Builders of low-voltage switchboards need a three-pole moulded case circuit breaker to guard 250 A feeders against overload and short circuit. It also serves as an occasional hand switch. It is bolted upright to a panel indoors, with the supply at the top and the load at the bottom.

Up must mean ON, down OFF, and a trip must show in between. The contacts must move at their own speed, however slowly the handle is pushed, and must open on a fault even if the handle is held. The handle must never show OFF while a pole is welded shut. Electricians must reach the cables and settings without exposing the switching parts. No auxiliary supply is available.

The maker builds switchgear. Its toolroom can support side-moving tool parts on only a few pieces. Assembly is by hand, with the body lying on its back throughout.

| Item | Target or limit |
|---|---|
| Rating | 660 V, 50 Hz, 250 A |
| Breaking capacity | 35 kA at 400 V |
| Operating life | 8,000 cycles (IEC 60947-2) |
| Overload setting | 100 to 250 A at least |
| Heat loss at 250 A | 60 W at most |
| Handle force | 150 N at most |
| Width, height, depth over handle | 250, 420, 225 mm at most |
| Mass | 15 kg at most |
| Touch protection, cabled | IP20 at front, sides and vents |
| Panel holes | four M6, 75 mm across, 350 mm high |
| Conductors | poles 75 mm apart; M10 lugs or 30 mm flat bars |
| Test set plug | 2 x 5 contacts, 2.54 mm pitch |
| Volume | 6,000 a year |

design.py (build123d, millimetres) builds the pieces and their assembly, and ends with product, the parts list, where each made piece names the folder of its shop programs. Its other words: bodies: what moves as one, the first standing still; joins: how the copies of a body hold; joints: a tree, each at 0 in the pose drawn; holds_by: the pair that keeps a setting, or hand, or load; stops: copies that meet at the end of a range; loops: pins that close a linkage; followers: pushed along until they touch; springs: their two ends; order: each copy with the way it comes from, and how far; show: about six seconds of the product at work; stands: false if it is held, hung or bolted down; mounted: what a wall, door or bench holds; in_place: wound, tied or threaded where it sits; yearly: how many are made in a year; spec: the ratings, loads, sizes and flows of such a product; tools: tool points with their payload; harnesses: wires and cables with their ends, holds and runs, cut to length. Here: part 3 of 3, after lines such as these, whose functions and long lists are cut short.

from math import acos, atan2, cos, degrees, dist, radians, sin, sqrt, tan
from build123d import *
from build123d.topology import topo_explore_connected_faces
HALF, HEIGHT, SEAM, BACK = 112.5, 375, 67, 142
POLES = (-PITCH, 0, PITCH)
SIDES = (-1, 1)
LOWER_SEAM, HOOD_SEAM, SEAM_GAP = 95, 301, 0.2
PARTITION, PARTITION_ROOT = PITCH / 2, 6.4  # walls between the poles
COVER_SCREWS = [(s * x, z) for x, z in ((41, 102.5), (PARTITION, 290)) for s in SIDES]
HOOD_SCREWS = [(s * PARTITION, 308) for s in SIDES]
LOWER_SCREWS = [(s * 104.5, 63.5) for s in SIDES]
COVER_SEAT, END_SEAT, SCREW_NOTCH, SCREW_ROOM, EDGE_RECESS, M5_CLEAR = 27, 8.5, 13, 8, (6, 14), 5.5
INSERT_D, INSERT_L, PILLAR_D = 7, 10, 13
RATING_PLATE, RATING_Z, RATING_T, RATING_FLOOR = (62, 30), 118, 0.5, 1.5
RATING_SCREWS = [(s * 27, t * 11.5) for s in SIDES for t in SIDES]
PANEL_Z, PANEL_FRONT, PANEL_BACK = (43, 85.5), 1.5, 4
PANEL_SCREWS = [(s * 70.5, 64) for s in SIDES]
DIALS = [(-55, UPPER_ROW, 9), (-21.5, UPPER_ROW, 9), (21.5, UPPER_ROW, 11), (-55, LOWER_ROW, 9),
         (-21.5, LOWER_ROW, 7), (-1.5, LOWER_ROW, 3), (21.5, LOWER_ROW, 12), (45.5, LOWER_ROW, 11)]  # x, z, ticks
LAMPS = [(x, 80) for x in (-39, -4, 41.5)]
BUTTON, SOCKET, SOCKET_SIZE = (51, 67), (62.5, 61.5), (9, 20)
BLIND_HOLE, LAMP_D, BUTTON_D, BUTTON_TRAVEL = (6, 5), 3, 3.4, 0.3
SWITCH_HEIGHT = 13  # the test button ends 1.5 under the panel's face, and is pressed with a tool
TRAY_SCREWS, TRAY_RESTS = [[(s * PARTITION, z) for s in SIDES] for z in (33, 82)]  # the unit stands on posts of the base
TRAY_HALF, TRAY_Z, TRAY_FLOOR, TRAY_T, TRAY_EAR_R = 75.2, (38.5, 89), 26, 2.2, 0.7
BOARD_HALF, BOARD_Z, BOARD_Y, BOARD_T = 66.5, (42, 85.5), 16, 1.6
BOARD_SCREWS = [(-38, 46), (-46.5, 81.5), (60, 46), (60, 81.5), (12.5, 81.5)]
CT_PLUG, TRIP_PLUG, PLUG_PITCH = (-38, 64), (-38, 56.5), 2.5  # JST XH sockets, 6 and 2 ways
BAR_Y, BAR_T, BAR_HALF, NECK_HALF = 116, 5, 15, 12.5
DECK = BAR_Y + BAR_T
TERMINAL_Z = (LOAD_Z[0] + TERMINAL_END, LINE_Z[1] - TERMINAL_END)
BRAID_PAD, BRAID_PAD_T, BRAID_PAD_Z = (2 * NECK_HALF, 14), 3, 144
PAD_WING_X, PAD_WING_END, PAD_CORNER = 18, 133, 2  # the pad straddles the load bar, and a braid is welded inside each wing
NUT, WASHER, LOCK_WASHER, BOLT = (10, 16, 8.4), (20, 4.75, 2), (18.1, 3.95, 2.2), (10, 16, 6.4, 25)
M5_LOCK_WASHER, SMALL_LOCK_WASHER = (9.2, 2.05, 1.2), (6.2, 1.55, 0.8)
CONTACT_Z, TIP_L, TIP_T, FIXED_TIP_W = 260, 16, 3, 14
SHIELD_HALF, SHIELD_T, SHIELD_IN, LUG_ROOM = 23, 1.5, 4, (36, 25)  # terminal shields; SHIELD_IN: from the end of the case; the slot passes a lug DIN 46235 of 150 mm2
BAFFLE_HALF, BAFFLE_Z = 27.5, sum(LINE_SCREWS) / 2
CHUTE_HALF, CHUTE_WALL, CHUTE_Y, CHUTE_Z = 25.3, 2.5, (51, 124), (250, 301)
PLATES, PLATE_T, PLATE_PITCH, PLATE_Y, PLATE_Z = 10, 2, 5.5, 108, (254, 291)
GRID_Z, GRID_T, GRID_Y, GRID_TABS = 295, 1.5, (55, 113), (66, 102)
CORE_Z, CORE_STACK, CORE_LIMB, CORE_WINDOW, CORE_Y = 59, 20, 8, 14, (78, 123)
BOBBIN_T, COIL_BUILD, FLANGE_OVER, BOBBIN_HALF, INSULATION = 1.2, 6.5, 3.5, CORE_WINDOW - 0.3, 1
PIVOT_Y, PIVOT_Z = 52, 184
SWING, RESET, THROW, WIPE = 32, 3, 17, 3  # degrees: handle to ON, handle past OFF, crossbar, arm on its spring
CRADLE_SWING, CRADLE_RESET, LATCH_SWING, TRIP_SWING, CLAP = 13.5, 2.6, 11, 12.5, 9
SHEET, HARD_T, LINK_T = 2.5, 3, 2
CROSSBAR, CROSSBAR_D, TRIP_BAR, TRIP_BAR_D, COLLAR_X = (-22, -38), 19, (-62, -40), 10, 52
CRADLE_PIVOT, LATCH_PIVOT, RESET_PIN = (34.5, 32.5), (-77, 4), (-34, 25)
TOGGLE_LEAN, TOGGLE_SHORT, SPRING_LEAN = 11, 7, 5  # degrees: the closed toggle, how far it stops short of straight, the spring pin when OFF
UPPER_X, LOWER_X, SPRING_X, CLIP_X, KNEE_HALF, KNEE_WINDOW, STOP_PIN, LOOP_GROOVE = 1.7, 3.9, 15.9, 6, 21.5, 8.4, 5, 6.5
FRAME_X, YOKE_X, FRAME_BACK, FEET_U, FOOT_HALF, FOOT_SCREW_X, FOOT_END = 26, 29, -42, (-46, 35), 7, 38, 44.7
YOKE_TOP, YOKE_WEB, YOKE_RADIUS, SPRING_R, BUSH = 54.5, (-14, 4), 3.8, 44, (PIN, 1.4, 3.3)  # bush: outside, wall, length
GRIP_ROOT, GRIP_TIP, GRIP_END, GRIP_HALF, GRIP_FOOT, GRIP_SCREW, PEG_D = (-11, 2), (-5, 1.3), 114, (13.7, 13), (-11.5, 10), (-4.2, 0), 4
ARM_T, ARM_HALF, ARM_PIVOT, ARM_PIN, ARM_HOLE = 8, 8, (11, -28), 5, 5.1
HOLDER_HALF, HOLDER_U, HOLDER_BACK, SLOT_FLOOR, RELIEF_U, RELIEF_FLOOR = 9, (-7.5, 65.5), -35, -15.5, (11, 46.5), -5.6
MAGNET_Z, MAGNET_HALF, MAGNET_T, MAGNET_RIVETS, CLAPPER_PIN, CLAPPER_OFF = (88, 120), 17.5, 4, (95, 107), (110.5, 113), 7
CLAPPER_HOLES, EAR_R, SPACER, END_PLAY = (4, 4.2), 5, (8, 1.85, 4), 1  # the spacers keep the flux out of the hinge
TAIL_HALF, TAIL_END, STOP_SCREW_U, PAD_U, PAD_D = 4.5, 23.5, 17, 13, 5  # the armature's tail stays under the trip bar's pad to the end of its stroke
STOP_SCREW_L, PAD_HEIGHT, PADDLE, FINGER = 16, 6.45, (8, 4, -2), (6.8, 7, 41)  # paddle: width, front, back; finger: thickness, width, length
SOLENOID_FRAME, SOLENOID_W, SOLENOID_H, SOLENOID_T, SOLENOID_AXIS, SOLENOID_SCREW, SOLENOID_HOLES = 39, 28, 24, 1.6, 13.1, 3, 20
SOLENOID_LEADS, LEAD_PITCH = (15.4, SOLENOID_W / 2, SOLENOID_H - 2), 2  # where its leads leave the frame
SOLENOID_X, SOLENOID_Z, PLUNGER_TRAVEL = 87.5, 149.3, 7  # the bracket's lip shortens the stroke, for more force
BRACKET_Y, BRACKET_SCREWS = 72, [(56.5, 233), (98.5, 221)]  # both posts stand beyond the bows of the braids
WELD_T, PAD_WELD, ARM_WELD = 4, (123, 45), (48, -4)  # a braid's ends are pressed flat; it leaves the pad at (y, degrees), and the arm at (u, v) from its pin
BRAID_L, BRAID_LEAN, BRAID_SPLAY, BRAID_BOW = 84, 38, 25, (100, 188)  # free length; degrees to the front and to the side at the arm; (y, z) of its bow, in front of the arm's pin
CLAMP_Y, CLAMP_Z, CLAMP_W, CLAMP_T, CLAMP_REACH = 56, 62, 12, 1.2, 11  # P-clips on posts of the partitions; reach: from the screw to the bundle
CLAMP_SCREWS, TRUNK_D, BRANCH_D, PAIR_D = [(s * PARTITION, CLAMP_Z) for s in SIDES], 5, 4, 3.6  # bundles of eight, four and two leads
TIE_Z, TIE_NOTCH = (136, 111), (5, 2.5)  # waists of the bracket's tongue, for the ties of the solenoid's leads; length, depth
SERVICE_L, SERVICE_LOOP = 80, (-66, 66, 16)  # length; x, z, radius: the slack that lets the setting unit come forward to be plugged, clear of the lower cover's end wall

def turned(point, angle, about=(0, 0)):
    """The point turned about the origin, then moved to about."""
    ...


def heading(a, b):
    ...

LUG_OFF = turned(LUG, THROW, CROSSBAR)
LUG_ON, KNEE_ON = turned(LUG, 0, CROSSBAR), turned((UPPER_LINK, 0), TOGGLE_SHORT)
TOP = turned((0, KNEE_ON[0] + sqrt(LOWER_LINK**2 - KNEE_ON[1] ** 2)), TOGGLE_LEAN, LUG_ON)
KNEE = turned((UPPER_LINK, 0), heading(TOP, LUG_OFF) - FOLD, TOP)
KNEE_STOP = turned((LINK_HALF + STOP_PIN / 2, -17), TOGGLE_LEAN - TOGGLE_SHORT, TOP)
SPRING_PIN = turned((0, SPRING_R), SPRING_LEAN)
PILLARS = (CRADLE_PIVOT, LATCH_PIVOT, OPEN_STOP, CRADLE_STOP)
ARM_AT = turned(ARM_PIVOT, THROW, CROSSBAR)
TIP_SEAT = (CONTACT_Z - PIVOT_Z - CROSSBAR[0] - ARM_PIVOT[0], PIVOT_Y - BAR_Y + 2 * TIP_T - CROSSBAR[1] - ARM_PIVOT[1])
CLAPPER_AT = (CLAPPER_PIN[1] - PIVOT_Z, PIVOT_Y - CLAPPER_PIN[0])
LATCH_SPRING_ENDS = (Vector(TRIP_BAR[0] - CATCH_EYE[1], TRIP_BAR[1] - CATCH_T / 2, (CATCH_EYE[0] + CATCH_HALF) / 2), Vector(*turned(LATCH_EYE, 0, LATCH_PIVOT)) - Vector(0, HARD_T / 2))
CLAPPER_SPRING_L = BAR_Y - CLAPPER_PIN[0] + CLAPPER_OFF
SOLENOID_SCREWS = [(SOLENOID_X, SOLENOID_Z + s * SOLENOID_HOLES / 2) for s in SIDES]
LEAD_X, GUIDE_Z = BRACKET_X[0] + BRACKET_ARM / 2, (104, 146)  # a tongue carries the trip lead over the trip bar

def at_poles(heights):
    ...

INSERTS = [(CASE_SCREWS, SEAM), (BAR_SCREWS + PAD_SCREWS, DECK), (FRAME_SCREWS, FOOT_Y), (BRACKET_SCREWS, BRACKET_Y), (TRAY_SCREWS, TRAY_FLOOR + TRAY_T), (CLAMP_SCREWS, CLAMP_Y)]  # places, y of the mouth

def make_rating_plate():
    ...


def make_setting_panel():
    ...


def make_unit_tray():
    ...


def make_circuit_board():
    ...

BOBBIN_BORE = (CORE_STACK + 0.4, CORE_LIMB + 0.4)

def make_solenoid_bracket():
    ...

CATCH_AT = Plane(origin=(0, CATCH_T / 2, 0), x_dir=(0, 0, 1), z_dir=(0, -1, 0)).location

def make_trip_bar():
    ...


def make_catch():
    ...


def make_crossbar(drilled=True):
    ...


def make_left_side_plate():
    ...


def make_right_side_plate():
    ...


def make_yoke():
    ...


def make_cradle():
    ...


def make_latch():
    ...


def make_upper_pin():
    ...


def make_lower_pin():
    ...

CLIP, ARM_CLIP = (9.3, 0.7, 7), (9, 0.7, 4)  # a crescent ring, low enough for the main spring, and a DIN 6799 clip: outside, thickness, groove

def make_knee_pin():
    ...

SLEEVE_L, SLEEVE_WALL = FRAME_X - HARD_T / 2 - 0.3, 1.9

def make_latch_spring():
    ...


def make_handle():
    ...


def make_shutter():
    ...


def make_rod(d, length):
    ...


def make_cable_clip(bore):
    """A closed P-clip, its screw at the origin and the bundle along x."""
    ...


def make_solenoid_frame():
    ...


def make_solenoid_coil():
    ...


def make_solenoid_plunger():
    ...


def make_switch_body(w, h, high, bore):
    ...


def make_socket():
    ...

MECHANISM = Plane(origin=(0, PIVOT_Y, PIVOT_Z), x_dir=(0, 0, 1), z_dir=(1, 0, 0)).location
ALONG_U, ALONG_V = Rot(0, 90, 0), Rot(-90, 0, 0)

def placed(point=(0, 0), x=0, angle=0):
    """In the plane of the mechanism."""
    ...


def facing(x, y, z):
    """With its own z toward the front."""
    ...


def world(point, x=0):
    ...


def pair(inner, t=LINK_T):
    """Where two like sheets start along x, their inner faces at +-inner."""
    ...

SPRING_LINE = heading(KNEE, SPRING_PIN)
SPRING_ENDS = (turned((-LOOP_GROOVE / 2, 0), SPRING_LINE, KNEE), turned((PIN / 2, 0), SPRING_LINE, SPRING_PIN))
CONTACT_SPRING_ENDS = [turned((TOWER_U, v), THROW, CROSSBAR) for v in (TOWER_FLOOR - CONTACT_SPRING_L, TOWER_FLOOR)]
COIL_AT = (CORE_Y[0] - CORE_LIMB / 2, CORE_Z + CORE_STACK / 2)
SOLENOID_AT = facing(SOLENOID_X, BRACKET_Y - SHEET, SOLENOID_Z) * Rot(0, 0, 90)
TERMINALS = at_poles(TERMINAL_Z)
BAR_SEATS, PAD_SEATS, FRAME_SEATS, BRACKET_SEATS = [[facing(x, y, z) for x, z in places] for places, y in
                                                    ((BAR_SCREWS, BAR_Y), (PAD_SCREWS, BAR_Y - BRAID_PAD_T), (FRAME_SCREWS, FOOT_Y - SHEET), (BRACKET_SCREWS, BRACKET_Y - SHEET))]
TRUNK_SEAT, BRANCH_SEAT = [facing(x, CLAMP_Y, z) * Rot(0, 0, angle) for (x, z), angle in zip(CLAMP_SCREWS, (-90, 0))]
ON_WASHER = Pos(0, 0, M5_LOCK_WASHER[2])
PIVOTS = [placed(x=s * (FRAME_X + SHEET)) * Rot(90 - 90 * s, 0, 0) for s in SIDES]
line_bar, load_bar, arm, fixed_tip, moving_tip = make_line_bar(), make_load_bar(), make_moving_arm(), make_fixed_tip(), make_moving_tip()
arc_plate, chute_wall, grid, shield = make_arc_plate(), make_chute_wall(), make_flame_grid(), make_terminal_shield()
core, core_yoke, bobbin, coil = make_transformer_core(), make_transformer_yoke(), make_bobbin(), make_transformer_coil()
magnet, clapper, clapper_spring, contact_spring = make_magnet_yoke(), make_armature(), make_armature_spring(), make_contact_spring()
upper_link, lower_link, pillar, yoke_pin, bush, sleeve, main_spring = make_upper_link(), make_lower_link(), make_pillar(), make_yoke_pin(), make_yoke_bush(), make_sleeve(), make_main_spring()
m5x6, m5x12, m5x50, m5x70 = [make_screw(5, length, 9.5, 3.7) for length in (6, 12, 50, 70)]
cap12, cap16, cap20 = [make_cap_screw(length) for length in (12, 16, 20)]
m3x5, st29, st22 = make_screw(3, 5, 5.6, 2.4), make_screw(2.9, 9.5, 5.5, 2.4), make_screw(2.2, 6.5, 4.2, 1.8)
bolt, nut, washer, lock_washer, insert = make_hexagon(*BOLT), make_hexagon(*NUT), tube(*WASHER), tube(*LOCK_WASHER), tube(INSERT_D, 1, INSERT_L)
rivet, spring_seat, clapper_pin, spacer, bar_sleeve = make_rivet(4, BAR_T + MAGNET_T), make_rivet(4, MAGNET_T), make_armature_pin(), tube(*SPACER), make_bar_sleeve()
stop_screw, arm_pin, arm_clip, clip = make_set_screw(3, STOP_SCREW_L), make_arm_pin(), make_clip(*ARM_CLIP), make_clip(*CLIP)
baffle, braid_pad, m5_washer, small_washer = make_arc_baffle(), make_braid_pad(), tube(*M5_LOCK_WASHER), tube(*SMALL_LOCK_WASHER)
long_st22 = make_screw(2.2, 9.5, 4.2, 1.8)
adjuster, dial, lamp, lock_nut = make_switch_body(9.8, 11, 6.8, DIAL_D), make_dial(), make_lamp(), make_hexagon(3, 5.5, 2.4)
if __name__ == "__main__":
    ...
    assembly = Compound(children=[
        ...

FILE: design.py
        *[facing(x, y + INSERT_L, z) * insert for places, y in INSERTS for x, z in places],  # Insert
        *[facing(x, COVER_SEAT, z) * m5x50 for x, z in COVER_SCREWS],  # Cover screw
        *[facing(x, END_SEAT, z) * m5x70 for x, z in HOOD_SCREWS + LOWER_SCREWS],  # End cover screw
        facing(0, RATING_FLOOR, RATING_Z) * make_rating_plate(),  # Rating plate-1
        *[facing(x, RATING_FLOOR - RATING_T, RATING_Z + z) * st22 for x, z in RATING_SCREWS],  # Plate screw
        *[Location((x, 0, z - SHIELD_T / 2)) * shield for x, z in at_poles((SHIELD_IN, HEIGHT - SHIELD_IN))],  # Terminal shield
        *[facing(x, DECK, 0) * line_bar for x in POLES],  # Line bar
        *[facing(x, DECK, 0) * load_bar for x in POLES],  # Load bar
        *[Location((x, 0, 0)) * bar_sleeve for x in POLES],  # Bar sleeve
        *[facing(x, BAR_Y, 0) * braid_pad for x in POLES],  # Braid pad
        *[seat * m5_washer for seat in BAR_SEATS + PAD_SEATS + FRAME_SEATS + BRACKET_SEATS],  # Lock washer
        *[seat * ON_WASHER * cap16 for seat in BAR_SEATS],  # Bar screw
        *[seat * ON_WASHER * cap20 for seat in PAD_SEATS],  # Pad screw
        *[facing(x, DECK + NUT[2], z) * nut for x, z in TERMINALS],  # Terminal nut
        *[facing(x, BAR_Y, z) * washer for x, z in TERMINALS],  # Terminal washer
        *[facing(x, BAR_Y - WASHER[2], z) * lock_washer for x, z in TERMINALS],  # Spring washer
        *[facing(x, BAR_Y - WASHER[2] - LOCK_WASHER[2], z) * bolt for x, z in TERMINALS],  # Terminal bolt
        *[facing(x, BAR_Y, CONTACT_Z) * Rot(0, 0, 90) * fixed_tip for x in POLES],  # Fixed tip
        *[facing(x, PLATE_Y - k * PLATE_PITCH, 0) * arc_plate for x in POLES for k in range(PLATES)],  # Arc plate
        *[Plane.YZ.offset(x + side).location * chute_wall for x in POLES for side in pair(CHUTE_HALF, CHUTE_WALL)],  # Chute wall
        *[Location((x, 0, GRID_Z)) * grid for x in POLES],  # Flame grid
        *[Location((x, 0, BAFFLE_Z - SHIELD_T / 2)) * baffle for x in POLES],  # Arc baffle
        *[Location((x, 0, CORE_Z)) * core for x in POLES],  # Transformer core
        *[Location((x, *COIL_AT)) * core_yoke for x in POLES],  # Transformer yoke
        *[Location((x, *COIL_AT)) * ALONG_U * bobbin for x in POLES],  # Bobbin
        *[Location((x, *COIL_AT)) * ALONG_U * coil for x in POLES],  # Transformer coil
        *[placed(CLAPPER_AT, x) * magnet for x in POLES],  # Magnet yoke
        *[facing(x, BAR_Y, z) * rivet for x, z in at_poles(MAGNET_RIVETS)],  # Magnet rivet
        *[placed(CLAPPER_AT, x) * clapper for x in POLES],  # Armature
        *[placed(CLAPPER_AT, x - MAGNET_HALF - MAGNET_T) * clapper_pin for x in POLES],  # Armature pin
        *[placed(CLAPPER_AT, x + side) * spacer for x in POLES for side in pair(MAGNET_HALF - SPACER[2], SPACER[2])],  # Armature spacer
        *[facing(x, BAR_Y, MAGNET_RIVETS[0]) * clapper_spring for x in POLES],  # Armature spring
        *[facing(x, CLAPPER_PIN[0] - CLAPPER_OFF - MAGNET_T, MAGNET_RIVETS[0]) * spring_seat for x in POLES],  # Spring seat
        *[facing(x, BAR_Y - STOP_SCREW_L, CLAPPER_PIN[1] + STOP_SCREW_U) * stop_screw for x in POLES],  # Calibrating screw
        *[Location((x, CLAPPER_PIN[0] - CLAPPER_OFF, CLAPPER_PIN[1] + STOP_SCREW_U)) * ALONG_V * lock_nut for x in POLES],  # Lock nut
        placed(CROSSBAR, 0, THROW) * make_crossbar(),  # Crossbar-1
        *[placed(ARM_AT, x - ARM_T / 2, THROW) * arm for x in POLES],  # Moving arm
        *[placed(turned(TIP_SEAT, THROW - WIPE, ARM_AT), x, THROW - WIPE) * Rot(90, 0, 0) * moving_tip for x in POLES],  # Moving tip
        *[placed(ARM_AT, x - HOLDER_HALF) * arm_pin for x in POLES],  # Arm pin
        *[placed(ARM_AT, x + HOLDER_HALF, 90) * arm_clip for x in POLES],  # Arm clip
        *[placed(CONTACT_SPRING_ENDS[0], x, THROW) * ALONG_V * contact_spring for x in POLES],  # Contact spring
        placed() * make_left_side_plate(),  # Left side plate-1
        placed() * make_right_side_plate(),  # Right side plate-1
        *[seat * ON_WASHER * cap12 for seat in FRAME_SEATS],  # Frame screw
        *[placed(point) * pillar for point in PILLARS],  # Pillar
        *[placed(point, x) * sleeve for point in PILLARS[:2] for x in pair(HARD_T / 2 + 0.1, SLEEVE_L)],  # Sleeve
        placed(CRADLE_PIVOT, -HARD_T / 2) * make_cradle(),  # Cradle-1
        placed(KNEE_STOP, -STOP_PIN) * make_rod(STOP_PIN, 2 * STOP_PIN),  # Toggle stop-1
        placed(LATCH_PIVOT, -HARD_T / 2) * make_latch(),  # Latch-1
        *[placed(TOP, x, heading(TOP, KNEE)) * upper_link for x in pair(UPPER_X)],  # Upper link
        placed(TOP) * make_upper_pin(),  # Upper pin-1
        *[placed(LUG_OFF, x, heading(LUG_OFF, KNEE)) * lower_link for x in pair(LOWER_X)],  # Lower link
        placed(LUG_OFF) * make_lower_pin(),  # Lower pin-1
        placed(KNEE) * make_knee_pin(),  # Knee pin-1
        *[placed(KNEE, x, -90) * clip for x in pair(CLIP_X, CLIP[1])],  # Knee clip
        placed() * make_yoke(),  # Yoke-1
        *[placed(point, -YOKE_X - SHEET) * yoke_pin for point in (SPRING_PIN, RESET_PIN)],  # Yoke pin
        *[place * bush for place in PIVOTS],  # Yoke bush
        *[place * Pos(0, 0, BUSH[2]) * m5x6 for place in PIVOTS],  # Pivot screw
        *[placed(SPRING_ENDS[0], s * SPRING_X, SPRING_LINE) * ALONG_U * Rot(0, 0, 90) * main_spring for s in SIDES],  # Main spring
        placed() * make_handle(),  # Handle-1
        placed() * make_shutter(),  # Shutter-1
        placed((GRIP_SCREW[0], YOKE_TOP)) * ALONG_V * insert,  # Handle insert-1
        placed((GRIP_SCREW[0], YOKE_TOP - SHEET)) * Rot(90, 0, 0) * m5x12,  # Handle screw-1
        placed(TRIP_BAR) * make_trip_bar(),  # Trip bar-1
        placed(TRIP_BAR) * CATCH_AT * make_catch(),  # Catch-1
        MECHANISM * Plane(LATCH_SPRING_ENDS[0], z_dir=LATCH_SPRING_ENDS[1] - LATCH_SPRING_ENDS[0]).location * make_latch_spring(),  # Latch spring-1
        facing(0, BRACKET_Y, 0) * make_solenoid_bracket(),  # Solenoid bracket-1
        *[seat * ON_WASHER * cap12 for seat in BRACKET_SEATS],  # Bracket screw
        SOLENOID_AT * make_solenoid_frame(),  # Solenoid-1
        SOLENOID_AT * make_solenoid_coil(),  # Solenoid coil-1
        SOLENOID_AT * Pos(PLUNGER_TRAVEL, 0, 0) * make_solenoid_plunger(),  # Plunger-1
        *[Location((x, BRACKET_Y, z)) * ALONG_V * small_washer for x, z in SOLENOID_SCREWS],  # Solenoid washer
        *[Location((x, BRACKET_Y + SMALL_LOCK_WASHER[2], z)) * ALONG_V * m3x5 for x, z in SOLENOID_SCREWS],  # Solenoid screw
        TRUNK_SEAT * make_cable_clip(TRUNK_D),  # Trunk clip-1
        BRANCH_SEAT * make_cable_clip(BRANCH_D),  # Branch clip-1
        *[seat * Pos(0, 0, 2 * CLAMP_T) * m5x12 for seat in (TRUNK_SEAT, BRANCH_SEAT)],  # Clip screw
        Location() * make_unit_tray(),  # Unit tray-1
        *[facing(x, TRAY_FLOOR, z) * m5x12 for x, z in TRAY_SCREWS],  # Tray screw
        facing(0, BOARD_Y + BOARD_T, 0) * make_circuit_board(),  # Circuit board-1
        *[facing(x, BOARD_Y, z) * st29 for x, z in BOARD_SCREWS],  # Board screw
        *[facing(x, BOARD_Y, z) * adjuster for x, z, _ in DIALS],  # Adjuster
        *[facing(x, BOARD_Y, z) * dial for x, z, _ in DIALS],  # Dial
        *[facing(x, BOARD_Y, z) * lamp for x, z in LAMPS],  # Lamp
        facing(BUTTON[0], BOARD_Y, BUTTON[1]) * make_switch_body(6, 6, 3.6, BUTTON_D),  # Test switch-1
        facing(BUTTON[0], BOARD_Y - 1 - BUTTON_TRAVEL, BUTTON[1]) * make_rod(BUTTON_D, SWITCH_HEIGHT - 1 - BUTTON_TRAVEL),  # Test button-1
        facing(SOCKET[0], BOARD_Y, SOCKET[1]) * make_socket(),  # Test socket-1
        Location() * make_setting_panel(),  # Setting panel-1
        *[facing(x, PANEL_FRONT, z) * long_st22 for x, z in PANEL_SCREWS],  # Panel screw
    ])

CASE, ZINC, SILVER, STEEL = "#dcdbd6 plastic", "zinc steel", "silver", "blackened steel"
SOFT_ENDED = ["Pillar", "Yoke pin", "Upper pin", "Lower pin"]  # hardened but for the ends that are riveted
MADE = {
    ("BMC", CASE): ["Base", "Main cover", "Arc hood", "Lower cover"],
    ("BMC", "#dcd6d2 plastic"): ["Handle"],
    ("BMC", "#4a3528 plastic"): ["Crossbar", "Trip bar"],
    ("vulcanised fibre", "#d8cf9f plastic"): ["Chute wall", "Flame grid", "Arc baffle"],
    ("PBT-GF30 V0", "#d2c9a0 plastic"): ["Shutter"],
    ("PBT-GF30 V0", "black plastic"): ["Bobbin"],
    ("PC-ABS V0", "#8f939b plastic"): ["Setting panel"],
    ("PC-ABS V0", "black plastic"): ["Unit tray"],
    ("pressboard", "#d8cf9f plastic"): ["Terminal shield"],
    ("aluminium 1050-H14", "aluminium"): ["Rating plate"],
    ("copper ETP", SILVER): ["Line bar", "Load bar", "Moving arm", "Braid pad"],
    ("silver contact AgNi", SILVER): ["Fixed tip", "Moving tip"],
    ("copper winding", "copper"): ["Transformer coil"],
    ("electrical steel M270-35A", "steel"): ["Transformer core", "Transformer yoke"],
    ("steel DC01", ZINC): ["Arc plate", "Magnet yoke", "Armature", "Solenoid bracket"],
    ("structural steel S355", ZINC): ["Left side plate", "Right side plate"],
    ("mild steel S235", ZINC): ["Sleeve"],
    ("case-hardening steel 16MnCr5", STEEL): ["Cradle", "Latch", "Catch", "Knee pin", "Yoke", "Yoke bush", "Upper link", "Lower link", *SOFT_ENDED],
    ("brass C260", "brass"): ["Armature pin"],  # it carries no flux
    ("spring steel", "steel"): ["Main spring", "Contact spring", "Latch spring", "Armature spring"],
    ("FR4", "green plastic"): ["Circuit board"],
}
RIVETED = [*SOFT_ENDED, "Armature pin", "Arc plate"]

STANDARD = {
    "Cover screw": "ISO7045 M5x50", "Solenoid screw": "ISO7045 M3x5", "Calibrating screw": "ISO4026 M3x16", "Lock nut": "ISO4032 M3",
    "Bar screw": "ISO4762 M5x16", "Pad screw": "ISO4762 M5x20", "Frame screw": "ISO4762 M5x12", "Bracket screw": "ISO4762 M5x12",
    "Handle screw": "ISO7045 M5x12", "Pivot screw": "ISO7045 M5x6",  # both with thread locker
    "Tray screw": "ISO7045 M5x12", "Clip screw": "ISO7045 M5x12", "Board screw": "TAPPING 2.9x9.5", "Plate screw": "TAPPING 2.2x6.5", "Panel screw": "TAPPING 2.2x9.5",
    "Terminal bolt": "ISO4017 M10x25", "Terminal nut": "ISO4032 M10", "Terminal washer": "ISO7089 M10",
    "Magnet rivet": "RIVET 4x9", "Spring seat": "RIVET 4x4", "Arm clip": "DIN6799 4",
}
SOLENOID = "pull or push solenoid 12 V, 12 W, frame 39 x 28 x 24, stroke 10, with leads of 400 mm"  # pulsed from 35 V for 20 ms; its return spring is not drawn
ADJUSTER, SWITCH = "PCB potentiometer 9 mm, 100k linear, no bush, slotted plastic shaft, 15 high", "tactile switch 6 x 6 x 13, through-hole, 3.5 N"
unit = lambda name, material, finish, grams, **more: {"bought": name, "material": material, "finish": finish, "grams": grams, **more}
female = lambda d, pitch, a, b: {"male": False, "d": d, "pitch": pitch, "from": a, "to": b}
pieces = {name: {"folder": name.lower().replace(" ", "_"), "material": material, "finish": finish, **({"set": True} if name in RIVETED else {})}
          for (material, finish), names in MADE.items() for name in names}
pieces |= {name: {"bought": size} for name, size in STANDARD.items()}
pieces["Armature"]["threads"] = [female(3, 0.5, [STOP_SCREW_U, CLAPPER_OFF, 0], [STOP_SCREW_U, CLAPPER_OFF + MAGNET_T, 0])]
for s, side in zip(SIDES, ("Left", "Right")):
    pieces[f"{side} side plate"]["threads"] = [female(5, 0.8, [0, 0, s * FRAME_X], [0, 0, s * (FRAME_X + SHEET)])]
pieces["Panel screw"]["finish"] = STEEL
pieces |= {
    **dict.fromkeys(("Insert", "Handle insert"), unit("knurled press-in insert M5 x 10 for thermosets", "brass", "brass", 1.7, threads=[female(5, 0.8, [0, 0, 0], [0, 0, INSERT_L])])),
    "End cover screw": unit("pan head screw DIN 7985 M5 x 70", ZINC, ZINC, 12, threads=[{"male": True, "d": 5, "pitch": 0.8, "from": [0, 0, -45], "to": [0, 0, -70]}]),
    "Spring washer": unit("spring lock washer M10, DIN 127 B, 10.2 x 18.1 x 2.2", ZINC, ZINC, 2.6),
    "Solenoid washer": unit("spring lock washer M3, DIN 127 B, 3.1 x 6.2 x 0.8", ZINC, ZINC, 0.1),
    "Lock washer": unit("spring lock washer M5, DIN 127 B, 5.1 x 9.2 x 1.2", ZINC, ZINC, 0.4),
    "Armature spacer": unit("aluminium round spacer M4 x 4, plain, outside 8", "aluminium", "aluminium", 0.5),
    "Knee clip": unit("crescent retaining ring for an 8 mm shaft, groove 7, 9.3 x 0.7", "spring steel", STEEL, 0.1),
    "Toggle stop": unit("coiled spring pin ISO 8748 5 x 10", "spring steel", "steel", 1.2),
    "Arm pin": unit("headed hinge pin 5 x 21, grip 18, grooved for an E-clip", ZINC, ZINC, 3.8),
    "Bar sleeve": unit("heat-shrink busbar sleeve, 1 kV, wall 1", "LDPE", "black plastic", 1.8, flexible=True),
    **{f"{name} clip": unit(f"heat-stabilised nylon P-clip {d} mm, {CLAMP_W} wide, M5", "PA6", "black plastic", 0.7, flexible=True) for name, d in (("Trunk", TRUNK_D), ("Branch", BRANCH_D))},
    "Solenoid": unit(SOLENOID, ZINC, ZINC, 38, threads=[female(3, 0.5, [s * SOLENOID_HOLES / 2, 0, 0], [s * SOLENOID_HOLES / 2, 0, SOLENOID_T]) for s in SIDES]),
    "Solenoid coil": unit(SOLENOID, "copper wire", "black tape", 58), "Plunger": unit(SOLENOID, "nickel-plated steel", "steel", 27),
    "Adjuster": unit(ADJUSTER, ZINC, ZINC, 2), "Dial": unit(ADJUSTER, "PA6", "black plastic", 0.4),
    "Test switch": unit(SWITCH, "PA6", "black plastic", 0.3), "Test button": unit(SWITCH, "PA6", "black plastic", 0.1),
    "Lamp": unit("red LED 3 mm on a spacer, 2 V 20 mA", "epoxy", "#c0281e plastic", 0.3),
    "Test socket": unit("elevated shrouded socket 2 x 5, 2.54 mm pitch, 15 high, 3 A", "PBT", "black plastic", 2.5),
}


def copies(name, *numbers):
    """Copies 1 to n, or first to last."""
    return [f"{name}-{k}" for k in range(numbers[0] if numbers[1:] else 1, numbers[-1] + 1)]


def hinge(name, on, point, span, way=1, **more):
    """About x through a point of the mechanism; a positive way swings its front end down."""
    return {"name": name, "type": "hinge", "on": on, "moves": name, "at": world(point), "axis": [way, 0, 0], **({"range": span} if span else {}), **more}


def put(way, travel, *names):
    return {"put": list(names), "from": way, "travel": travel}


def group(name, *steps):
    return {"group": name, "steps": [step if isinstance(step, dict) else {"put": [step]} for step in steps]}


FRONT, REAR, RIGHT, LEFT, ABOVE, BELOW = [0, -1, 0], [0, 1, 0], [1, 0, 0], [-1, 0, 0], [0, 0, 1], [0, 0, -1]
toward = lambda angle: [0, -sin(radians(angle)), cos(radians(angle))]
THREE = (1, 2, 3)
plates_of = lambda n: copies("Arc plate", (n - 1) * PLATES + 1, n * PLATES)
ALL_INSERTS = copies("Insert", sum(len(places) for places, _ in INSERTS))
CLOSED = round(heading(TOP, LUG_ON) - TOGGLE_SHORT - heading(TOP, KNEE), 2)  # the upper links' swing to their stop
TRIPPED = 15.5  # the handle rests on the fallen cradle's cam


def braid(n, x, s):
    """Half of a pole's flexible link: bare, fine-stranded copper, which the solid copper at both welds cools"""
    beside, flank = x + s * (PAD_WING_X - WELD_T / 2), x + s * (ARM_T + WELD_T) / 2
    ends = {"pad": {"on": f"Braid pad-{n}", "by": "weld", "at": [beside, PAD_WELD[0], BRAID_PAD_Z + BRAID_PAD[1] / 2], "out": toward(PAD_WELD[1])},
            "arm": {"on": f"Moving arm-{n}", "by": "weld", "at": world(turned(ARM_WELD, THROW, ARM_AT), flank), "out": [s * tan(radians(BRAID_SPLAY)), *toward(THROW + 180 - BRAID_LEAN)[1:]]}}
    return {"name": f"Braid {n} {'left' if s < 0 else 'right'}", "after": f"Braid pad-{n}", "ends": ends, "runs": [["pad", BRAID_L, [beside, *BRAID_BOW], "arm"]],
            "wires": [[f"POLE{n}", "pad.1", "arm.1", "40 mm2 bare flex orange", 125]]}


def trip_harness():
    """Transformers and solenoid to the board, as twisted pairs in silicone glass sleeves, which insulate them a second time from the poles"""
    coil_y, coil_top = COIL_AT[0] - BOBBIN_BORE[1] / 2 - BOBBIN_T - COIL_BUILD - PAIR_D / 2, CORE_Z + CORE_STACK
    run_y, low_z, (loop_x, loop_z, loop_r) = CLAMP_Y - CLAMP_T - BRANCH_D / 2, CLAMP_Z - 16, SERVICE_LOOP
    sleeved = lambda *via: {"via": list(via), "cover": "white sleeve"}
    ends = {name: {"board": "Circuit board-1", "ref": ref, "fitted_in_place": True} for name, ref in (("sense", "J1"), ("fire", "J2"))}
    ends["solenoid"] = {"on": "Solenoid coil-1", "by": "lead", "at": list((SOLENOID_AT * Pos(SOLENOID_LEADS)).position), "out": LEFT, "row": ABOVE, "pitch": LEAD_PITCH}
    holds = {f"{name.lower()} {mouth}": {"by": f"{name} clip-1", "at": list((seat * Pos(s * (1 - CLAMP_W / 2), -CLAMP_REACH, CLAMP_T + d / 2)).position), "along": way}
             for name, seat, d, way in (("Trunk", TRUNK_SEAT, TRUNK_D, ABOVE), ("Branch", BRANCH_SEAT, BRANCH_D, LEFT)) for s, mouth in zip(SIDES, ("in", "out"))}
    holds |= {f"tie {n}": {"tie": "Solenoid bracket-1", "at": [LEAD_X, BRACKET_Y - SHEET - PAIR_D / 2, z], "along": BELOW} for n, z in enumerate(TIE_Z, 1)}  # heat-stabilised, for 105 C
    holds |= {"join": {"at": [-24, run_y, low_z + 2], "along": LEFT}, "fork": {"at": [CT_PLUG[0] - 19, TRAY_FLOOR + 15, TRIP_PLUG[1]], "along": RIGHT}}
    runs = [sleeved("solenoid", 44, "tie 1", 25, "tie 2", 72, [LEAD_X, SEAM - 1, LOWER_SEAM], [LEAD_X, CLAMP_Y, CLAMP_Z], "branch in", CLAMP_W - 2, "branch out", 57, "join", 34, [-PARTITION, run_y, low_z], "trunk in",
                    CLAMP_W - 2, "trunk out", SERVICE_L, [loop_x, run_y - 4, loop_z + loop_r], [loop_x - loop_r, run_y - 8, loop_z], "fork"),
            sleeved("wrap 1", 50, [-62, run_y, low_z], "trunk in"), sleeved("wrap 2", 35, "join"), sleeved("wrap 3", 41, "branch in"), ["fork", 28, "sense"], ["fork", 27, "fire"]]
    wires = [["STORE", "fire.1", "solenoid.1", "AWG22 red", 0.3], ["COIL", "fire.2", "solenoid.2", "AWG22 black", 0.3]]  # the pulse is 2.9 A
    for n, x, phase in zip(THREE, POLES, ("brown", "violet", "grey")):  # the leads are soldered to the winding and taped down before it is coated
        ends[f"coil {n}"] = {"on": f"Transformer coil-{n}", "by": "solder", "at": [x, coil_y + 0.5, coil_top], "out": BELOW, "row": RIGHT, "pitch": 3, "after": f"Transformer coil-{n}"}
        holds[f"wrap {n}"] = {"by": "tape", "on": f"Transformer coil-{n}", "at": [x, coil_y, coil_top - 13], "along": BELOW, "after": f"Transformer coil-{n}"}
        runs.append([f"coil {n}", 12, f"wrap {n}"])
        wires += [[net, f"sense.{2 * n - 2 + pin}", f"coil {n}.{pin}", f"0.25 mm2 silicone 1000 V {colour}", 0.11] for pin, net, colour in ((1, f"L{n}", phase), (2, "STAR", "blue"))]
    return {"name": "Trip unit", "after": "Trunk clip-1", "ends": ends, "holds": holds, "runs": runs, "wires": wires}


product = {
    "name": "Three-pole moulded case circuit breaker, 250 A",
    "yearly": 6000,
    "pieces": pieces,
    "bodies": {
        "frame": ["Base-1"],
        "handle": ["Handle-1", "Shutter-1", "Yoke-1", *copies("Yoke pin", 2), "Handle insert-1", "Handle screw-1"],
        "cradle": ["Cradle-1", "Toggle stop-1"],
        "upper links": [*copies("Upper link", 2), "Upper pin-1", "Knee pin-1", *copies("Knee clip", 2)],  # the loose knee pin turns with the links that load it most
        "lower links": [*copies("Lower link", 2), "Lower pin-1"],
        "crossbar": ["Crossbar-1", *copies("Arm pin", 3), *copies("Arm clip", 3)],
        "latch": ["Latch-1"],
        "trip bar": ["Trip bar-1", "Catch-1"],
        "plunger": ["Plunger-1"],
        "button": ["Test button-1"],
        **{f"arm {n}": [f"Moving arm-{n}", f"Moving tip-{n}"] for n in THREE},
        **{f"armature {n}": [f"Armature-{n}", f"Calibrating screw-{n}", f"Lock nut-{n}", f"Spring seat-{n}"] for n in THREE},
        **{f"dial {n}": [f"Dial-{n}"] for n in range(1, len(DIALS) + 1)},
    },
    "joins": [
        *[[insert, "Base-1", "press"] for insert in ALL_INSERTS], ["Handle insert-1", "Handle-1", "press"],  # the knurl cuts into the wall, and is drawn plain
        *[[f"{tip}-{n}", f"{carrier}-{n}", "braze"] for n in THREE for tip, carrier in (("Fixed tip", "Line bar"), ("Moving tip", "Moving arm"))],  # by induction, which keeps the copper hard
        *[[plate, wall, "stake"] for n in THREE for plate in plates_of(n) for wall in copies("Chute wall", 2 * n - 1, 2 * n)],
        *[[f"{a}-{n}", f"{b}-{n}", "glue"] for n in THREE for a, b in (("Transformer yoke", "Transformer core"), ("Bobbin", "Transformer yoke"), ("Transformer coil", "Bobbin"))],
        *[[f"Bar sleeve-{n}", f"Load bar-{n}", "press"] for n in THREE],  # shrunk on with hot air, and drawn at the size of the bar
        *[[f"Transformer core-{n}", "Base-1", "glue"] for n in THREE],
        *[[f"Armature pin-{n}", f"Magnet yoke-{n}", "stake"] for n in THREE],
        *[[pillar, f"{side} side plate-1", "stake"] for pillar in copies("Pillar", len(PILLARS)) for side in ("Left", "Right")],
        *[[pin, "Yoke-1", "stake"] for pin in copies("Yoke pin", 2)],
        *[[f"{level} pin-1", link, "stake"] for level in ("Upper", "Lower") for link in copies(f"{level} link", 2)],
        *[[ring, "Knee pin-1", "snap"] for ring in copies("Knee clip", 2)],
        ["Toggle stop-1", "Cradle-1", "press"],  # it springs out against its hole, and is drawn solid
        ["Trip bar-1", "Catch-1", "overmould"], ["Shutter-1", "Handle-1", "glue"],
        *[[part, "Circuit board-1", "solder"] for part in (*copies("Adjuster", len(DIALS)), *copies("Lamp", len(LAMPS)), "Test switch-1", "Test socket-1")],
    ],
    "joints": [
        hinge("handle", "frame", (0, 0), [-RESET, SWING], -1, after={"crossbar": 0, "cradle": -CRADLE_RESET}),
        hinge("crossbar", "frame", CROSSBAR, [0, THROW], -1, after={"handle": SWING, "cradle": 0}),
        hinge("trip bar", "frame", TRIP_BAR, [0, TRIP_SWING]),
        hinge("latch", "frame", LATCH_PIVOT, [0, LATCH_SWING], after={"plunger": PLUNGER_TRAVEL}),
        hinge("cradle", "frame", CRADLE_PIVOT, [-CRADLE_RESET, CRADLE_SWING], -1, after={"handle": SWING, "crossbar": 0, "plunger": PLUNGER_TRAVEL, "latch": LATCH_SWING}),
        hinge("upper links", "cradle", TOP, None),
        hinge("lower links", "crossbar", LUG_OFF, None),
        *[hinge(f"arm {n}", "crossbar", ARM_AT, [0, WIPE], at=world(ARM_AT, x)) for n, x in zip(THREE, POLES)],
        *[hinge(f"armature {n}", "frame", CLAPPER_AT, [0, CLAP], at=world(CLAPPER_AT, x)) for n, x in zip(THREE, POLES)],
        {"name": "plunger", "type": "slide", "on": "frame", "moves": "plunger", "at": [SOLENOID_X, BRACKET_Y - SHEET - SOLENOID_AXIS, SOLENOID_Z], "axis": BELOW, "range": [0, PLUNGER_TRAVEL]},
        {"name": "button", "type": "slide", "on": "frame", "moves": "button", "at": [BUTTON[0], BOARD_Y, BUTTON[1]], "axis": REAR, "range": [0, BUTTON_TRAVEL]},
        *[{"name": f"dial {n}", "type": "hinge", "on": "frame", "moves": f"dial {n}", "at": [x, BOARD_Y, z], "axis": REAR, "range": [-150, 150], "holds_by": [f"Dial-{n}", f"Adjuster-{n}"]}
          for n, (x, z, _) in enumerate(DIALS, 1)],
    ],
    "loops": [{"between": ["upper links", "lower links"], "at": world(KNEE), "axis": RIGHT}],
    "followers": [
        *[{"joint": f"arm {n}", "between": [f"Moving tip-{n}", f"Fixed tip-{n}"], "toward": -1} for n in THREE],
        {"joint": "trip bar", "between": ["Trip bar-1", "Plunger-1", *copies("Armature", 3)], "toward": -1},  # once tripped, the latch holds it aside until reset
    ],
    "stops": [
        {"joint": "handle", "at": -RESET, "between": ["Yoke pin-2", "Right side plate-1"]},
        {"joint": "handle", "at": SWING, "between": ["Yoke pin-1", "Right side plate-1"]},
        {"joint": "crossbar", "at": 0, "between": ["Crossbar-1", "Pillar-3"]},
        {"joint": "upper links", "at": CLOSED, "between": ["Upper link-1", "Toggle stop-1"]},
        *[{"joint": "cradle", "at": at, "between": ["Cradle-1", "Pillar-4"]} for at in (-CRADLE_RESET, CRADLE_SWING)],
        {"joint": "trip bar", "at": 0, "between": ["Catch-1", "Latch-1"]},
        {"joint": "plunger", "at": 0, "between": ["Plunger-1", "Solenoid bracket-1"]},
        {"joint": "plunger", "at": PLUNGER_TRAVEL, "between": ["Plunger-1", "Solenoid-1"]},
        *[{"joint": f"armature {n}", "at": at, "between": [f"{a}-{n}", f"{b}-{n}"]} for n in THREE for at, a, b in ((0, "Calibrating screw", "Load bar"), (CLAP, "Armature", "Magnet yoke"))],
    ],
    "springs": [
        *[{"copy": f"Main spring-{n}", "from": ["upper links", world(SPRING_ENDS[0], s * SPRING_X)], "to": ["handle", world(SPRING_ENDS[1], s * SPRING_X)]} for n, s in zip(THREE, SIDES)],
        *[{"copy": f"Contact spring-{n}", "from": [f"arm {n}", world(CONTACT_SPRING_ENDS[0], x)], "to": ["crossbar", world(CONTACT_SPRING_ENDS[1], x)]} for n, x in zip(THREE, POLES)],
        *[{"copy": f"Armature spring-{n}", "from": ["frame", [x, BAR_Y, MAGNET_RIVETS[0]]], "to": [f"armature {n}", [x, BAR_Y - CLAPPER_SPRING_L, MAGNET_RIVETS[0]]]} for n, x in zip(THREE, POLES)],
        {"copy": "Latch spring-1", **{key: [body, world(tuple(end), end.Z)] for key, body, end in zip(("from", "to"), ("trip bar", "latch"), LATCH_SPRING_ENDS)}},
    ],
    "harnesses": [trip_harness(), *[braid(n, x, s) for n, x in zip(THREE, POLES) for s in SIDES]],
    "order": [  # armatures are calibrated before fitting, and hooked springs are stretched on
        {"put": ["Base-1"]},
        put(FRONT, 70, *ALL_INSERTS),
        put(FRONT, 70, *copies("Terminal nut", 6)),
        *[step for n in THREE for step in (
            group(f"line {n}", f"Line bar-{n}", put(FRONT, 10, f"Fixed tip-{n}")), put(FRONT, 70, f"@line {n}"),
            group(f"sensor {n}", f"Bobbin-{n}", {"put": [f"Transformer coil-{n}"], "in_place": "wound"}, put(RIGHT, 50, f"Transformer yoke-{n}")),
            group(f"clapper {n}", f"Armature-{n}", put(FRONT, 25, f"Calibrating screw-{n}", f"Spring seat-{n}"), put(REAR, 20, f"Lock nut-{n}")),
            group(f"release {n}", f"Load bar-{n}", put(ABOVE, 105, f"Bar sleeve-{n}"), put(REAR, 30, f"Magnet yoke-{n}"), put(FRONT, 30, *copies("Magnet rivet", 2 * n - 1, 2 * n)), put(FRONT, 25, f"Armature spring-{n}"),
                  put(FRONT, 25, *copies("Armature spacer", 2 * n - 1, 2 * n)), put(FRONT, 25, f"@clapper {n}"), put(RIGHT, 55, f"Armature pin-{n}"), put(REAR, 55, f"Transformer core-{n}"), put(FRONT, 20, f"@sensor {n}")),
            put(FRONT, 75, f"@release {n}"))],
        put(FRONT, 70, *copies("Lock washer", 9)), put(FRONT, 70, *copies("Bar screw", 9)),
        *[group(f"contact {n}", f"Moving arm-{n}", put(toward(THROW - WIPE - 90), 10, f"Moving tip-{n}"), put(BELOW, 20, f"Braid pad-{n}")) for n in THREE],  # each pad hangs on its braids
        group("rotor", "Crossbar-1", put(toward(THROW - 90), 55, *copies("Contact spring", 3)), *[put(toward(THROW - 90), 40, f"@contact {n}") for n in THREE], put(LEFT, 25, *copies("Arm pin", 3)),
              put(REAR, 10, *copies("Arm clip", 3)), put(RIGHT, 25, "Lower pin-1"), put(LEFT, 10, "Lower link-1"), put(RIGHT, 10, "Lower link-2")),
        put(FRONT, 70, "@rotor"), put(FRONT, 70, *copies("Lock washer", 10, 15)), put(FRONT, 70, *copies("Pad screw", 6)),
        group("toggle", "Cradle-1", put(RIGHT, 15, "Toggle stop-1", "Upper pin-1"), put(LEFT, 10, "Upper link-1"), put(RIGHT, 10, "Upper link-2")),
        group("tripper", "Catch-1", put(ABOVE, 20, "Trip bar-1")),
        group("mechanism", "Left side plate-1", put(RIGHT, 10, *copies("Pillar", len(PILLARS))), put(RIGHT, 60, "Sleeve-1", "Sleeve-3"), put(RIGHT, 40, "@toggle"), put(RIGHT, 40, "Latch-1"),
              put(RIGHT, 35, "Sleeve-2", "Sleeve-4"), put(RIGHT, 10, "Right side plate-1"), put(REAR, 40, "@tripper"), put(REAR, 30, "Latch spring-1")),
        put(FRONT, 80, "@mechanism"), put(FRONT, 90, *copies("Lock washer", 16, 19)), put(FRONT, 100, *copies("Frame screw", 4)), put(RIGHT, 60, "Knee pin-1"), put(FRONT, 55, *copies("Knee clip", 2)),
        group("lever", "Handle-1", put(REAR, 15, "Handle insert-1"), put(FRONT, 70, "Shutter-1"), put(REAR, 20, "Yoke-1"), put(REAR, 70, "Handle screw-1"), put(RIGHT, 70, *copies("Yoke pin", 2)),
              put(toward(SPRING_LINE + 180), 20, *copies("Main spring", 2))),
        put(toward(SPRING_LINE), 80, "@lever"),  # with the cradle tripped, when the springs need only 2 mm of stretch
        *[put(way, 10, f"{name}-{n}") for n, way in zip(THREE, (LEFT, RIGHT)) for name in ("Yoke bush", "Pivot screw")],
        group("actuator", "Solenoid bracket-1", put(FRONT, 30, "Solenoid-1", "Solenoid coil-1", "Plunger-1"), put(REAR, 10, *copies("Solenoid washer", 2)), put(REAR, 10, *copies("Solenoid screw", 2))),
        put(FRONT, 40, "@actuator"), put(FRONT, 30, *copies("Lock washer", 20, 21)), put(FRONT, 30, *copies("Bracket screw", 2)),
        put(FRONT, 40, "Trunk clip-1", "Branch clip-1"), put(FRONT, 45, *copies("Clip screw", 2)),
        *[step for n in THREE for step in (group(f"chute {n}", f"Chute wall-{2 * n - 1}", put(RIGHT, 10, *plates_of(n), f"Flame grid-{n}"), put(RIGHT, 10, f"Chute wall-{2 * n}")), put(FRONT, 80, f"@chute {n}"))],
        put(FRONT, 70, *copies("Terminal washer", 6)), put(FRONT, 70, *copies("Spring washer", 6)), put(FRONT, 80, *copies("Terminal bolt", 6)), put(FRONT, 70, *copies("Terminal shield", 6), *copies("Arc baffle", 3)),
        put(FRONT, 180, "Main cover-1"), put(FRONT, 85, *copies("Cover screw", 4)), put(FRONT, 10, "Rating plate-1"), put(FRONT, 10, *copies("Plate screw", 4)),
        put(FRONT, 75, "Arc hood-1"),
        group("electronics", "Circuit board-1", *[put(FRONT, 20, f"Adjuster-{n}", f"Dial-{n}") for n in range(1, len(DIALS) + 1)], put(FRONT, 20, "Test switch-1", "Test button-1"),
              put(FRONT, 20, *copies("Lamp", len(LAMPS)), "Test socket-1")),
        group("setting unit", "Unit tray-1", put(FRONT, 20, "@electronics"), put(FRONT, 30, *copies("Board screw", len(BOARD_SCREWS))), put(FRONT, 10, "Setting panel-1"), put(FRONT, 10, *copies("Panel screw", 2))),
        put(FRONT, 40, "@setting unit"), put(FRONT, 40, *copies("Tray screw", 2)),
        put(FRONT, 75, "Lower cover-1"), put(FRONT, 85, *copies("End cover screw", 4)),
    ],
    "show": [
        {"move": {"handle": SWING}, "seconds": 1}, {"move": {"crossbar": THROW, "cradle": 0}, "seconds": 0.3},  # switched on
        {"move": {"plunger": PLUNGER_TRAVEL}, "seconds": 0.5}, {"move": {"latch": LATCH_SWING}, "seconds": 0.2},  # tripped
        {"move": {"cradle": CRADLE_SWING, "crossbar": 0}, "seconds": 0.3}, {"move": {"handle": TRIPPED}, "seconds": 0.4}, {"light": True, "seconds": 1},
        {"move": {"handle": -RESET, "cradle": -CRADLE_RESET, "crossbar": 0}, "seconds": 1}, {"move": {"latch": 0}, "seconds": 0.1}, {"move": {"plunger": 0}, "seconds": 0.1},  # reset
        {"move": {"handle": 0, "cradle": 0, "crossbar": 0}, "seconds": 0.3}, {"move": {"dial 3": 80}, "seconds": 0.8},
    ],
    "stands": False,
    "mounted": ["Base-1"],
    "spec": {
        "size": [2 * HALF, BACK + GRIP_END - PIVOT_Y, HEIGHT], "volts": 660, "amps": 250, "hz": 50,
        "ka": 35,
        "watts_lost": 60,  # the most allowed; with new contacts it is about 35
        "ip": 20,  # at the front, sides and vents; the conductor entries are open until they are cabled
        "mates": [[f"{bar}-{n}", "lug M10", [x, BAR_Y, z], FRONT] for bar, z in zip(("Load bar", "Line bar"), TERMINAL_Z) for n, x in zip(THREE, POLES)],
        "swap": {"pull": FRONT, "grip": "Base-1", "live": False, "tools": True},
    },
}
